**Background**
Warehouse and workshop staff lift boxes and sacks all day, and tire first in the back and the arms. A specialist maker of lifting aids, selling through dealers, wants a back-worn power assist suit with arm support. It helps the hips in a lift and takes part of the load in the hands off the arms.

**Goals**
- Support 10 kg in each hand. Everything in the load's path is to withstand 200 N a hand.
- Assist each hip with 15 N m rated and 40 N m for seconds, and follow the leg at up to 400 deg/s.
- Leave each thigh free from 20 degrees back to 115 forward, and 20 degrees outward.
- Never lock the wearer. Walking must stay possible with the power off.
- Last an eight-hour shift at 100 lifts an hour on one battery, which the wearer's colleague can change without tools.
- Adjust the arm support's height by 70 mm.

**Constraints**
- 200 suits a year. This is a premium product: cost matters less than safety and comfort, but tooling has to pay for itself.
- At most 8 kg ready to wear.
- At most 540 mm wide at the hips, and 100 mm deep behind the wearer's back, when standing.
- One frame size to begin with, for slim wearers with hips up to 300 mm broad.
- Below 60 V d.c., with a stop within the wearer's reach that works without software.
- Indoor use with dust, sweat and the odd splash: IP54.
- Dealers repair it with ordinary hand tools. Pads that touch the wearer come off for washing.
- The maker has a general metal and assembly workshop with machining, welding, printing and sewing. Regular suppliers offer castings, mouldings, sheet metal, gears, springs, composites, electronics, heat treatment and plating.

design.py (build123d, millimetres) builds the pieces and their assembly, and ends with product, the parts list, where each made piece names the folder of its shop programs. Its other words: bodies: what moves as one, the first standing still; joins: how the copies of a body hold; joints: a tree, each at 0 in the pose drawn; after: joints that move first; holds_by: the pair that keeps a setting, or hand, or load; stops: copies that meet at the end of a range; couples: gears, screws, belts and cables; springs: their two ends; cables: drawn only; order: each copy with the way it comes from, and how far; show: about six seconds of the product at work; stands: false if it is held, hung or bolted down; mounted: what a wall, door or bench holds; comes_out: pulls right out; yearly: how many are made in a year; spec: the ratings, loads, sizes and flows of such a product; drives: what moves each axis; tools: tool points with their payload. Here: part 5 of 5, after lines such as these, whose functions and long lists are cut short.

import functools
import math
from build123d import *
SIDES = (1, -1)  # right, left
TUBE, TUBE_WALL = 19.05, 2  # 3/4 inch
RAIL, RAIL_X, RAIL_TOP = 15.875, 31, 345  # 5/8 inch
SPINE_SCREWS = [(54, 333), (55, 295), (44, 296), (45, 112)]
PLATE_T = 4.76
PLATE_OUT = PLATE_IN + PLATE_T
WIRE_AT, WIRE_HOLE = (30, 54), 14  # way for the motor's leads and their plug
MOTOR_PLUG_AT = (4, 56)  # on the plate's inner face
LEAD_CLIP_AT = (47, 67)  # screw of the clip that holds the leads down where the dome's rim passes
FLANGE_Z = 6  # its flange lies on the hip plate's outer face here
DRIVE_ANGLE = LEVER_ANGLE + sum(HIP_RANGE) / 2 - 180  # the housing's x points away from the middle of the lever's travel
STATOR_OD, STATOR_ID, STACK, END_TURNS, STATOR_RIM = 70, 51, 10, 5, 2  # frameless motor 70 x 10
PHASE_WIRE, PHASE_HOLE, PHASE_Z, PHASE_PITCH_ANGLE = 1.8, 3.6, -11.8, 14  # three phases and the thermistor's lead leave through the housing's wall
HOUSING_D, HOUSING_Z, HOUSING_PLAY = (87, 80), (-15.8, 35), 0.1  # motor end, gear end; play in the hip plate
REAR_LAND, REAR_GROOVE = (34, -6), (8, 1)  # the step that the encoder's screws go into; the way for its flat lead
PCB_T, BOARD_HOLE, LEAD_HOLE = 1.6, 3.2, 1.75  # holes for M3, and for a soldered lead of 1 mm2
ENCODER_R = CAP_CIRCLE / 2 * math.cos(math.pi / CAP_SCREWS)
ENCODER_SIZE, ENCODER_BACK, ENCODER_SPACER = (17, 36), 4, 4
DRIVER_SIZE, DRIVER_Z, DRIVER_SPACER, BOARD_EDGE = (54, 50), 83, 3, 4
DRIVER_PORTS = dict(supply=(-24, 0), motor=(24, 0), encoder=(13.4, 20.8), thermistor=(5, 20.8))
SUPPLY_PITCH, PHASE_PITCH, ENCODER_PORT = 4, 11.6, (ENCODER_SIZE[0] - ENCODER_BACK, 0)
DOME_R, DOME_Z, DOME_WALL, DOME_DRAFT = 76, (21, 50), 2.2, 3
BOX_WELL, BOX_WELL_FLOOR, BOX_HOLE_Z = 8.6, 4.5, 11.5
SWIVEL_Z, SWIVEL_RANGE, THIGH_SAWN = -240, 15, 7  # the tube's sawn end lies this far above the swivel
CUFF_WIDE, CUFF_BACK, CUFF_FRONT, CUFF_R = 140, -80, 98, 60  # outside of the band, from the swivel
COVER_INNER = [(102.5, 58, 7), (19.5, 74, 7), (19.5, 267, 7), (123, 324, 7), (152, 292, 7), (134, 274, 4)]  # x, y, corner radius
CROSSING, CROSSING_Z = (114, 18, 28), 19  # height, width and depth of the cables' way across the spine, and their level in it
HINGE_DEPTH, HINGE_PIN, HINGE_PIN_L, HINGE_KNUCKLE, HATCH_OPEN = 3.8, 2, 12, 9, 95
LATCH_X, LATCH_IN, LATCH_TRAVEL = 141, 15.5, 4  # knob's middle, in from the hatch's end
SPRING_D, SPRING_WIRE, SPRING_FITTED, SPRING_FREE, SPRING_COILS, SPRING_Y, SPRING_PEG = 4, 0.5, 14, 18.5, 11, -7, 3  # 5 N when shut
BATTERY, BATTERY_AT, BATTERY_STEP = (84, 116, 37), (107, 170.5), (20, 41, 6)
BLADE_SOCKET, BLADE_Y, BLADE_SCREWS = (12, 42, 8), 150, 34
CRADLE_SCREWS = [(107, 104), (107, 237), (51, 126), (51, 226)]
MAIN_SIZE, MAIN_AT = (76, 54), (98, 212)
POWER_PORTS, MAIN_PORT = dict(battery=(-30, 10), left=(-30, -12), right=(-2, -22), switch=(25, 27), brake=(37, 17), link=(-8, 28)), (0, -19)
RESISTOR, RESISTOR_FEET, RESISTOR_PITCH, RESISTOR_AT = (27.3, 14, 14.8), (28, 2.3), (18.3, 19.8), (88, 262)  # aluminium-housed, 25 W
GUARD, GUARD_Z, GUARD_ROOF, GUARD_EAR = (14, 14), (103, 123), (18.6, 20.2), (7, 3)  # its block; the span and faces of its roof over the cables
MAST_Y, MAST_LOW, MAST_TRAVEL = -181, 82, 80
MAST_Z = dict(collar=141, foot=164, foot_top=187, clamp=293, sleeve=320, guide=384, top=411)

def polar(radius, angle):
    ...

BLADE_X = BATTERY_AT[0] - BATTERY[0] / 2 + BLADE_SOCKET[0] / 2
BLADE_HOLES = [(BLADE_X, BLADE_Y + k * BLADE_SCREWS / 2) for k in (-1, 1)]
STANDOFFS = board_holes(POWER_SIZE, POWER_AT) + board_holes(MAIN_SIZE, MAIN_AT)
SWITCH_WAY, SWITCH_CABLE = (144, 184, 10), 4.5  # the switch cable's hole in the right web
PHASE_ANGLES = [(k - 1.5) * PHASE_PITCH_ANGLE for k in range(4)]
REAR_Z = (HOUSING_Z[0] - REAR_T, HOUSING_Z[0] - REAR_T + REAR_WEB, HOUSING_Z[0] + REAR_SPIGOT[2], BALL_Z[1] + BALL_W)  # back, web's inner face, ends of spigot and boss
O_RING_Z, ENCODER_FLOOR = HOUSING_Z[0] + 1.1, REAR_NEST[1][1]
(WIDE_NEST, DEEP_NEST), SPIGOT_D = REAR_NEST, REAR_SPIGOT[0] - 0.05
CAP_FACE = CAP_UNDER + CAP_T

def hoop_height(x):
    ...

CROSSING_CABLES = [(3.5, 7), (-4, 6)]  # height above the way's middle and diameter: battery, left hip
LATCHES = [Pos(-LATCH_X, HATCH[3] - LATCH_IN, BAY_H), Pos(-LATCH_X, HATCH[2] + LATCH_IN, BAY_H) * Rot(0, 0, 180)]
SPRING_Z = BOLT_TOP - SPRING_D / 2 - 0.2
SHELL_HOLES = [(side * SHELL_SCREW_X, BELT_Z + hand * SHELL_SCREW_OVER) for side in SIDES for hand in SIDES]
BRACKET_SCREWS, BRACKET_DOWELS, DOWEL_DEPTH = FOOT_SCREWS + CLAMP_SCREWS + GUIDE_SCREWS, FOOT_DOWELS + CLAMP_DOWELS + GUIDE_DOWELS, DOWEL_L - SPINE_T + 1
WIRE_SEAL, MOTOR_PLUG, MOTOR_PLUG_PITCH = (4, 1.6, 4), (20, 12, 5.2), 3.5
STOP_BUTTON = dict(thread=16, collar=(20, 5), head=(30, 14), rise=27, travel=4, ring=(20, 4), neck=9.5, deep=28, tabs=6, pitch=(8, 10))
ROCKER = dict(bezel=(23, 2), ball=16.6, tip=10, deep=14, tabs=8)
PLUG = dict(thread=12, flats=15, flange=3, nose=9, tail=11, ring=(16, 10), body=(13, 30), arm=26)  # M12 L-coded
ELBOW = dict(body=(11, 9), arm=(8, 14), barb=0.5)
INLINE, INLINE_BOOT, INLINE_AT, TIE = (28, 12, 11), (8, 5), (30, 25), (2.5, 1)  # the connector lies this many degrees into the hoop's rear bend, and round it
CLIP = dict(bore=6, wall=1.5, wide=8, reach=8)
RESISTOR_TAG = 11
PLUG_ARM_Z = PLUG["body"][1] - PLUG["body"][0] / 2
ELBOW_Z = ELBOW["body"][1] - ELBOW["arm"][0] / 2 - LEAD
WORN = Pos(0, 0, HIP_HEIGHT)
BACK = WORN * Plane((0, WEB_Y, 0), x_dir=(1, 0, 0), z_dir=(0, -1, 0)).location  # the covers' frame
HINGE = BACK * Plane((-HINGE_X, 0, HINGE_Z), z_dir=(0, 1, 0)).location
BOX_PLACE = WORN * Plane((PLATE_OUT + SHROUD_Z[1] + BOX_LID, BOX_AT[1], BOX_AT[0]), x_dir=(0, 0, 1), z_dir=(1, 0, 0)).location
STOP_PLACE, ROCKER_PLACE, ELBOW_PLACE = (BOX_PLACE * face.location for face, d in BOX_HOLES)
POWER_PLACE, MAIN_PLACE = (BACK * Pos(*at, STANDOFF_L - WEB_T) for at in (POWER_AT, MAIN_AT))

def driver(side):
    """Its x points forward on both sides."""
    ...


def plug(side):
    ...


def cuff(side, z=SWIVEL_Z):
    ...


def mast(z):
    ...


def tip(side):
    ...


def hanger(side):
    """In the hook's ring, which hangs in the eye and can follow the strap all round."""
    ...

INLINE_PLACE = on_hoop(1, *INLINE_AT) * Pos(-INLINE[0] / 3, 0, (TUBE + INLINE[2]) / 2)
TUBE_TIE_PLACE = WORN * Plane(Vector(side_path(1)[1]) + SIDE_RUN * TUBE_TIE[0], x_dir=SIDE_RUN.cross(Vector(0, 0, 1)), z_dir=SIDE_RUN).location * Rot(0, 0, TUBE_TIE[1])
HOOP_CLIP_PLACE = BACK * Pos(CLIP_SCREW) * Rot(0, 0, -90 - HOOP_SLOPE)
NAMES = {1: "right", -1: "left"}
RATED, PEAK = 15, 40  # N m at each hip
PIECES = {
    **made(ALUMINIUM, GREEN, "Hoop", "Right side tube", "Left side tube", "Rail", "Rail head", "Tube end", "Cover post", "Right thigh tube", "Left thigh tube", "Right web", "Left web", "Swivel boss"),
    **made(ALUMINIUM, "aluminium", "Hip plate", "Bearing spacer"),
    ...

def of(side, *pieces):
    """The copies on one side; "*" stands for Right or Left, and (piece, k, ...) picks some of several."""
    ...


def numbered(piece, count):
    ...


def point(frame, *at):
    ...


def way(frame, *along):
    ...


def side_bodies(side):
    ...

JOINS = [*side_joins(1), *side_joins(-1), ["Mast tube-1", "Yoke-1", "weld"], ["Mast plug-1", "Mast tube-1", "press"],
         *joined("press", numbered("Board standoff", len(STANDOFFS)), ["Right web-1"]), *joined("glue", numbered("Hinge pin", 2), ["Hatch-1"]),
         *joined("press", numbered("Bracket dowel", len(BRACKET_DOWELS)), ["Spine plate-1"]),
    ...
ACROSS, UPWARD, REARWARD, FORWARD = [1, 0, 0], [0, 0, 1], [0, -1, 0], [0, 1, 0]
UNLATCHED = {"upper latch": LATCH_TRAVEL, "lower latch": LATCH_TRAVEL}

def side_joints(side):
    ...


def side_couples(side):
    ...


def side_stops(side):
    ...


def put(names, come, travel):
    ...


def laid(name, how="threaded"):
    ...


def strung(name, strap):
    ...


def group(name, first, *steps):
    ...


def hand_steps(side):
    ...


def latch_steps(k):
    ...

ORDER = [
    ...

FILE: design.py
    group("switch box", ["Switch box-1"], put(["Stop button body-1", "Stop button head-1"], way(STOP_PLACE, 0, 0, 1), 20), {"put": ["Stop button nut-1"], "path": [way(STOP_PLACE, 0, 0, -10), [-30, 0, 0]]},
          put("Stop button contacts-1", [-1, 0, 0], 30), put(["Main switch body-1", "Main switch rocker-1"], way(ROCKER_PLACE, 0, 0, 1), 30), put("Cable elbow-1", way(ELBOW_PLACE, 0, 0, 1), 15)),
    put("@switch box", ACROSS, 30), put(numbered("Switch box screw", 2), ACROSS, 60),
    put(["Power board-1", "Main board-1"], REARWARD, 60), put(numbered("Board screw", len(STANDOFFS)), REARWARD, 20), put(["Battery cradle-1", "Battery socket-1"], REARWARD, 60), put(numbered("Cradle screw", len(CRADLE_SCREWS + BLADE_HOLES)), REARWARD, 60),
    put(["Grommet-1", "Cable clip-3", "Brake resistor-1"], REARWARD, 20), put(["Clip screw-3", *numbered("Resistor screw", 2)], REARWARD, 25),

    put("Inline connector-1", way(INLINE_PLACE, 0, 0, 1), 20), laid("Cable tie-1", "tied"), laid("Tube tie-1", "tied"),
    put("Spine plate-1", FORWARD, 30), put(numbered("Spine screw", 2 * len(SPINE_SCREWS)), REARWARD, 40), put("Cable guard-1", REARWARD, 30), put(numbered("Guard screw", 2), REARWARD, 30),
    group("mast foot", ["Mast foot-1"], put("Foot sleeve-1", [0, 0, -1], 30), put("Foot bush-1", UPWARD, 15)), put("@mast foot", REARWARD, 50), group("mast clamp", ["Mast clamp-1"], put("Clamp bolt-1", ACROSS, 35)), put("@mast clamp", REARWARD, 50),
    group("mast guide", ["Mast guide-1"], put("Mast sleeve-1", [0, 0, -1], 40)), put("@mast guide", UPWARD, 110),
    put(numbered("Bracket dowel", len(BRACKET_DOWELS)), FORWARD, 20), put(numbered("Bracket screw", len(BRACKET_SCREWS)), FORWARD, 20),
    group("yoke", ["Yoke-1"], put("Mast tube-1", [0, 0, -1], 20), put("Mast plug-1", [0, 0, -1], 15),
          *[step for side in SIDES for step in (put(of(side, "End eye"), way(tip(side), 0, 0, 1), 30), put(of(side, "Eye pin"), way(tip(side), 1, 0, 0), 25))]),
    put("@yoke", UPWARD, 350), put("Mast stop screw-1", FORWARD, 40), put(numbered("Guide shim", 2), UPWARD, 30), *[put(of(side, "Guide screw"), [side, 0, 0], 50) for side in SIDES],
    put("Socket gasket-1", REARWARD, 60), put("Battery-1", REARWARD, 60),
    group("hatch", ["Hatch-1"], put("Hinge pin-1", [0, 0, -1], 15), put("Hinge pin-2", UPWARD, 15), *latch_steps(1), *latch_steps(2), put("Battery pad-1", FORWARD, 20)), put("@hatch", REARWARD, 30),
    *[step for side in SIDES for step in (group(f"{NAMES[side]} cover", of(side, "* cover"), put(of(side, "Cover insert", "Cable grommet"), FORWARD, 35)), put(f"@{NAMES[side]} cover", REARWARD, 70),
                                          put(of(side, "Cover screw"), REARWARD, 25), put(of(side, "Cover front screw"), FORWARD, 20))],
    put("Edge strip-1", REARWARD, 20), put("Mast boot-1", REARWARD, 25),
    *[laid(name) for name in ["Waist belt-1", "Chest strap-1", *numbered("Shoulder strap", 2)]], laid("Back cushion-1"),
    put(numbered("Shell spacer", len(SHELL_HOLES)), FORWARD, 15), put("Lumbar shell-1", FORWARD, 40), put(numbered("Shell screw", len(SHELL_HOLES)), FORWARD, 15),
    *[strung(f"{name} buckle {half}-1", strap) for name, strap in (("Waist", "Waist belt-1"), ("Chest", "Chest strap-1")) for half in ("socket", "plug")],
    *[strung(slider, *of(side, "Shoulder strap")) for side in SIDES for slider in of(side, "Strap slider")],
    *[laid(name) for name in ["Waist pad-1", "Chest panel-1", "Cross strap-1", "Strap tail-1", *numbered("Shoulder pad", 2)]],
    *hand_steps(1), *hand_steps(-1),
]


def cable(d, colour, *runs):
    """Each run is a frame and points in it."""
    return {"d": d, "finish": f"{colour} rubber", "through": [["frame", point(frame, *at)] for frame, *points in runs for at in points]}


def socket_on(board, at, rise):
    """Down onto an upright socket."""
    return (board, (*at, rise), (*at, PCB_T))


def backward(run):
    return (run[0], *run[:0:-1])


def across_spine(y):
    """From right to left, over the rails and under the guard."""
    half = [(RAIL_X, 21.5), (COVER_INNER[1][0], CROSSING_Z), (GUARD[0] / 2, GUARD_ROOF[0] - 4)]
    return (BACK, *[(x, y, z) for x, z in half], *[(-x, y, z) for x, z in half[::-1]])


def above_hoop(side, *xs):
    return (BACK, *[(side * x, hoop_height(x) + TUBE / 2 + 3.6, TUBE / 2) for x in xs])


def through_clip():
    return (HOOP_CLIP_PLACE, *[(CLIP["reach"], hand * CLIP["wide"] / 2, CLIP["bore"] / 2 + CLIP["wall"]) for hand in (-1, 1)])


def into_plug(side):
    return (plug(side), (PLUG["arm"] + 30, 0, PLUG_ARM_Z), (PLUG["arm"], 0, PLUG_ARM_Z))


def drive_cables(side):
    def beside(*points):
        """Forward, up, and outward from the hip plate's outer face."""
        return (WORN, *[(side * (PLATE_OUT + out), y, z) for y, z, out in points])

    def at_plug(k, *points):
        """Forward and inward from the middle of the motor connector, at the height of one pole."""
        return beside(*[(MOTOR_PLUG_AT[0] + y, MOTOR_PLUG_AT[1] + k * MOTOR_PLUG_PITCH, -PLATE_T - MOTOR_PLUG[2] / 2 - inward) for y, inward in points])

    def in_clip(forward, out):
        y, z = LEAD_CLIP_AT[0] - CLIP["reach"] + forward, LEAD_CLIP_AT[1]
        return beside(*[(y, z + hand * CLIP["wide"] / 2, CLIP["bore"] / 2 + CLIP["wall"] + out) for hand in (-1, 1)])

    radial = lambda angle, *points: beside(*[(*polar(r, DRIVE_ANGLE + angle), z - FLANGE_Z) for r, z in points])
    from_motor = lambda k: radial(PHASE_ANGLES[k], (STATOR_OD / 2 - STATOR_RIM, PHASE_Z), (HOUSING_D[0] / 2 + 3, PHASE_Z))
    in_groove, port = REAR_Z[0] + REAR_GROOVE[1] / 2, ENCODER_PORT[0]
    lower, upper = ((DRIVER_PORTS["encoder"][0], hand * side * DRIVER_PORTS["encoder"][1]) for hand in (-1, 1))
    (y, z), half = WIRE_AT, MOTOR_PLUG[0] / 2
    phases = [lead for k, colour in ((-1, "red"), (0, "yellow"), (1, "black")) for lead in (
        cable(PHASE_WIRE, colour, from_motor(2 - k), at_plug(k, (-7 + 11 * k, 10.5), (-22, 10), (-27, 5), (-21, 0), (-half, 0))),
        cable(PHASE_WIRE, colour, at_plug(k, (half, 0), (half + 7, 0)), beside((y - 2, z + 1 + 3 * k, -3), (y + 1, z + 1 + 3 * k, 3)), *[in_clip(1 - 2 * k, -1)] * (k >= 0),
              beside((y + 2, DRIVER_Z - 4 + k * PHASE_PITCH, 9)), socket_on(driver(side), (DRIVER_PORTS["motor"][0], side * k * PHASE_PITCH), 6)))]
    supply = [cable(PHASE_WIRE, colour, (plug(side), (-1.5 * (-1) ** k, side * k * 1.6, -PLUG["tail"]), (-3, side * k * 2.2, -PLUG["tail"] - 8)),
                    socket_on(driver(side), (DRIVER_PORTS["supply"][0], side * k * SUPPLY_PITCH), 9)) for k, colour in enumerate(("red", "grey", "white", "blue", "black")[::side], -2)]
    to_thermistor = [in_clip(-1, 1.2), beside((30, 92, 12), (16, 97, 14))] if side > 0 else [beside((y - 1, z, 10), (16, z + 3, 13))]
    return [*phases, *supply,
            cable(PHASE_WIRE, "white", from_motor(0), beside((y, z - 7, -15), (y + 3, z - 3, -7), (y + 3, z - 3, 1)), *to_thermistor, socket_on(driver(side), DRIVER_PORTS["thermistor"], 8)),
            cable(0.9, "grey", radial(0, (port, ENCODER_FLOOR - ENCODER_SPACER), (port + 4, WIDE_NEST[1] - 1), (WIDE_NEST[0] / 2 - 1, in_groove), (HOUSING_D[0] / 2 + 2, in_groove)),
                  beside((y - 6, z - 1, -21), (y + 5, z - 1, -10), (y + 5, z - 1, 1)), in_clip(1.2, 1.2), beside((35, 92, 8), (24, 101, 11)), socket_on(driver(side), upper, 8)),
            cable(2.4, "grey", radial(0, (ENCODER_R + port, CAP_FACE + ENCODER_SPACER), (53, 36), (58, 27)), socket_on(driver(side), lower, 8))]


def brake_lead(hand):
    """To one end of the resistor."""
    x, y, z = RESISTOR_AT[0] + hand * (RESISTOR[0] / 2 + RESISTOR_TAG), RESISTOR_AT[1], RESISTOR[2] / 2
    start = (POWER_PORTS["brake"][0], POWER_PORTS["brake"][1] + hand * 1.25)
    return cable(PHASE_WIRE, "white", backward(socket_on(POWER_PLACE, start, 12)), (BACK, (152 + hand, 172, 22), (152 + hand, 205, 22), (134 + hand, 240 + hand, 21), (x + 3 * hand, y - 14 + hand, 15), (x, y, z)))


def stop_tab(across, up_the_box):
    return (STOP_PLACE, (across * STOP_BUTTON["pitch"][0] / 2, up_the_box * STOP_BUTTON["pitch"][1] / 2, -STOP_BUTTON["deep"] - STOP_BUTTON["tabs"]))


# Rails. 48 V, 22 A for seconds: the fused battery, its socket, its cable (2 x 2.5 mm2), the power board's 25 A fuse and disconnect; then 11 A by each hip cable (2 x 1 mm2, a CAN pair, an enable core) and M12 plug to a driver board.
#   5 V, 0.3 A: the power board's converter, the six-core link, the main board. 12 V, 0.1 A for the gates and 3.3 V, 0.15 A for logic and encoders are made on each driver board.
#   Above 58 V the power board's chopper switches the brake resistor on, so that the drives can lower a load onto a full or disconnected battery.
# Each motor (7.2 A rated, 20 A for seconds): its driver's three half bridges, by three 1 mm2 leads and the motor connector. These leads and the M12 socket are soldered to the board, and are changed with it.
# Rotor and lever encoder of each hip: the driver's two SPI sockets, by six-core leads, the rotor's a flat one. Winding thermistor: the driver's two-pin socket.
#   The inertial sensor is on the main board. Battery thermistor: battery cable and link to the main board.
# Stop button, by the four-core switch cable: one contact, in series with the main switch, holds the disconnect on; the other enables both drivers' gate supplies. Either cuts both drives without software,
#   and the main board sounds if the bus is up while the drivers are silent. There is no brake and no fan: a motor's heat, 3 W at 100 lifts an hour, leaves by housing, hip plate and frame,
#   and its driver takes the torque back above 100 deg C in the windings or 45 on the plate. Gears run in grease. The drives are sealed; the covers' rims lie on the webs, and their gaskets are left out
CABLES = [
    cable(7, "black", backward(socket_on(POWER_PLACE, POWER_PORTS["battery"], 18)), (BACK, (66, 142, 33), (50, 124, 27)), across_spine(CROSSING[0] + CROSSING_CABLES[0][0]),
          (BACK, (-42, 124, 18), (-45, 138, 11), (-53, BLADE_Y - 1, 6), (BLADE_SOCKET[0] / 2 - BLADE_X, BLADE_Y, 5))),
    cable(6, "black", backward(socket_on(POWER_PLACE, POWER_PORTS["left"], 12)), (BACK, (64, 118, 29), (47, 111, 25)), across_spine(CROSSING[0] + CROSSING_CABLES[1][0]), (BACK, (-46, 103, 18)), above_hoop(-1, 62, 85, 108),
          (WORN, (-135, -153, 79), (-157, -128, 75)), into_plug(-1)),
    cable(6, "black", backward(socket_on(POWER_PLACE, POWER_PORTS["right"], 12)), (BACK, (96, 120, 31), (84, 121, 37), (63, 118, 42), (49, 108, 34), (48, 100, 19), (58, 95, 8)), through_clip(), above_hoop(1, 88, 104),
          (INLINE_PLACE, (-INLINE[0] / 2 - INLINE_BOOT[1], 0, 0))),
    cable(6, "black", (INLINE_PLACE, (INLINE[0] / 2 + INLINE_BOOT[1], 0, 0), (INLINE[0] / 2 + INLINE_BOOT[1] + 8, 1, 2)), (WORN, (164, -120, 66)), into_plug(1)),
    cable(4, "grey", backward(socket_on(POWER_PLACE, POWER_PORTS["link"], 12)), (BACK, (MAIN_AT[0], 180, 30)), socket_on(MAIN_PLACE, MAIN_PORT, 12)),
    cable(SWITCH_CABLE, "black", backward(socket_on(POWER_PLACE, POWER_PORTS["switch"], 12)), (BACK, (137, 176, 28), (*SWITCH_WAY[:2], 16), (*SWITCH_WAY[:2], -8)), (WORN, (154, -120, 194)),
          (TUBE_TIE_PLACE, *[(0, (TUBE + SWITCH_CABLE) / 2, along) for along in (-8, 8)]), (WORN, (168, -60, 157), (184, -38, 138)),
          (ELBOW_PLACE, (0, ELBOW["arm"][1] + 12, ELBOW_Z), (0, ELBOW["arm"][1], ELBOW_Z))),
    cable(1.4, "red", (ELBOW_PLACE, (0, -1.5, -2 * DOME_WALL)), (BOX_PLACE, (15, 14.5, 7.5)), stop_tab(-1, -1)),
    cable(1.4, "red", stop_tab(-1, 1), (BOX_PLACE, (13, 14, 17), (9, 10, 17), (3, 5, 17), (-8, 5, 16), (-17, 4, 15)), (ROCKER_PLACE, (0, 3.5, -ROCKER["deep"] - ROCKER["tabs"]))),
    *[cable(1.4, "yellow", (ELBOW_PLACE, (1.5, -hand, -2 * DOME_WALL)), (BOX_PLACE, (20, 15, BOX_HOLE_Z + 3.5 * hand)), stop_tab(1, hand)) for hand in SIDES],
    cable(1.4, "black", (ELBOW_PLACE, (-1, -1, -2 * DOME_WALL)), (BOX_PLACE, (10, 12, 11), (3, 5, 10), (-8, 5, 9), (-17, 4, 8)), (ROCKER_PLACE, (0, -3.5, -ROCKER["deep"] - ROCKER["tabs"]))),
    brake_lead(1), brake_lead(-1), *drive_cables(1), *drive_cables(-1),
]

product = {
    "name": "Back-worn power assist suit with arm-support yoke",
    "yearly": 200,
    "pieces": PIECES,
    "bodies": {"frame": ["Hoop-1"], **side_bodies(1), **side_bodies(-1),
               "mast": ["Mast tube-1", "Mast plug-1", "Yoke-1", *numbered("End eye", 2), *numbered("Eye pin", 2), *numbered("Hanger screw", 2)], "hatch": ["Hatch-1", "Battery pad-1", *numbered("Hinge pin", 2), *numbered("Latch spring", 2)],
               "upper latch": of(1, "Latch knob", "Latch bolt", "Latch screw"), "lower latch": of(-1, "Latch knob", "Latch bolt", "Latch screw"),
               "battery": ["Battery-1"], "stop button": ["Stop button head-1"], "rocker": ["Main switch rocker-1"]},
    "joins": JOINS,
    "joints": [
        {"name": "mast", "type": "slide", "on": "frame", "moves": "mast", "at": point(mast(MAST_Z["clamp"])), "axis": UPWARD, "range": [0, MAST_TRAVEL], "holds_by": ["Mast clamp-1", "Mast tube-1"]},
        *side_joints(1), *side_joints(-1),
        {"name": "hatch", "type": "hinge", "on": "frame", "moves": "hatch", "at": point(HINGE, 0, 0, BATTERY_AT[1]), "axis": UPWARD, "range": [0, HATCH_OPEN], "after": UNLATCHED, "holds_by": "hand"},
        *[{"name": name, "type": "slide", "on": "hatch", "moves": name, "at": point(BACK * latch), "axis": way(BACK * latch, 0, -1, 0), "range": [0, LATCH_TRAVEL]} for name, latch in zip(UNLATCHED, LATCHES)],
        {"name": "battery", "type": "slide", "on": "frame", "moves": "battery", "at": point(BACK, -BATTERY_AT[0], BATTERY_AT[1], 0), "axis": REARWARD, "range": [0, 60], "comes_out": True, "after": {"hatch": HATCH_OPEN}},
        {"name": "stop button", "type": "slide", "on": "frame", "moves": "stop button", "at": point(STOP_PLACE), "axis": way(STOP_PLACE, 0, 0, -1), "range": [0, STOP_BUTTON["travel"]]},
        {"name": "rocker", "type": "hinge", "on": "frame", "moves": "rocker", "at": point(ROCKER_PLACE), "axis": way(ROCKER_PLACE, -1, 0, 0), "range": [0, 2 * ROCKER["tip"]]},
    ],
    "stops": [*side_stops(1), *side_stops(-1), *[{"joint": "mast", "at": end, "between": ["Mast tube-1", "Mast stop screw-1"]} for end in (0, MAST_TRAVEL)],
              {"joint": "hatch", "at": 0, "between": ["Hatch-1", "Battery cradle-1"]},
              *[{"joint": name, "at": end, "between": [f"Latch knob-{k + 1}", "Hatch-1"]} for k, name in enumerate(UNLATCHED) for end in (0, LATCH_TRAVEL)]],
    "couples": [*side_couples(1), *side_couples(-1)],
    # 0.75 N m rated and 2.1 N m for seconds, through 25 : 1 at 80%; no brake, so that the wearer is never locked
    "drives": [{"joint": f"{NAMES[side]} hip", "by": of(side, "Stator stack", "Motor rotor"), "rated": RATED, "peak": PEAK, "speed": 400, "brake": False} for side in SIDES],
    # The yoke is passive, and the drives assist: 10 kg in each hand, 0.3 m before the hips, ask 29 N m of each. A deep stoop asks up to 60, and the wearer's own hips give what is over 40.
    "tools": [{"on": of(side, "Hanger screw")[0], "at": point(hanger(side)), "payload_kg": 10} for side in SIDES],
    "springs": [{"copy": f"Latch spring-{k + 1}", "from": ["hatch", point(BACK * latch, 0, SPRING_Y - SPRING_FITTED, SPRING_Z)], "to": [name, point(BACK * latch, 0, SPRING_Y, SPRING_Z)]}
                for k, (name, latch) in enumerate(zip(UNLATCHED, LATCHES))],
    "cables": CABLES,
    "order": ORDER,
    "show": [
        {"move": {"mast": MAST_TRAVEL / 2}, "seconds": 0.7},
        {"move": {"right hip": 95, "left hip": 95, "right abduction": 18, "left abduction": 18, "right cuff": 10, "left cuff": 10, "right hanger.turn": 45, "left hanger.turn": 45}, "seconds": 1.5},
        {"move": {"right hip": 0, "left hip": 0, "right abduction": 0, "left abduction": 0, "right cuff": 0, "left cuff": 0}, "seconds": 1.5},
        {"move": {"right hip": 35, "left hip": -15}, "seconds": 0.7},
        {"move": {"right hip": -15, "left hip": 35}, "seconds": 0.8},
        {"move": {"right hip": 0, "left hip": 0, "right hanger.turn": 0, "left hanger.turn": 0, "mast": 0}, "seconds": 0.8},
    ],
    "stands": False,
    "mounted": ["Spine plate-1"],  # nothing is bolted down: the harness holds this plate to the wearer's back
    "spec": {"grams": 9300,  # what the pieces add up to, before the metal that the frame still needs
             "volts": 48, "watts": 1040, "run_hours": 8,  # both drives at peak torque and full speed; a shift of 100 lifts an hour takes 12.6 W
             "loads": [load for side in SIDES for load in (
                 {"joint": f"{NAMES[side]} hip", "newton_metres": PEAK},
                 {"on": of(side, "Cuff plate")[0], "newtons": round(1000 * PEAK / -SWIVEL_Z), "way": FORWARD, "at": point(cuff(side), -CUFF_WIDE / 2, CUFF_FRONT, 0)},
                 {"on": of(side, "Hanger screw")[0], "newtons": 200, "way": [0, 0, -1], "at": point(hanger(side))})]},
}
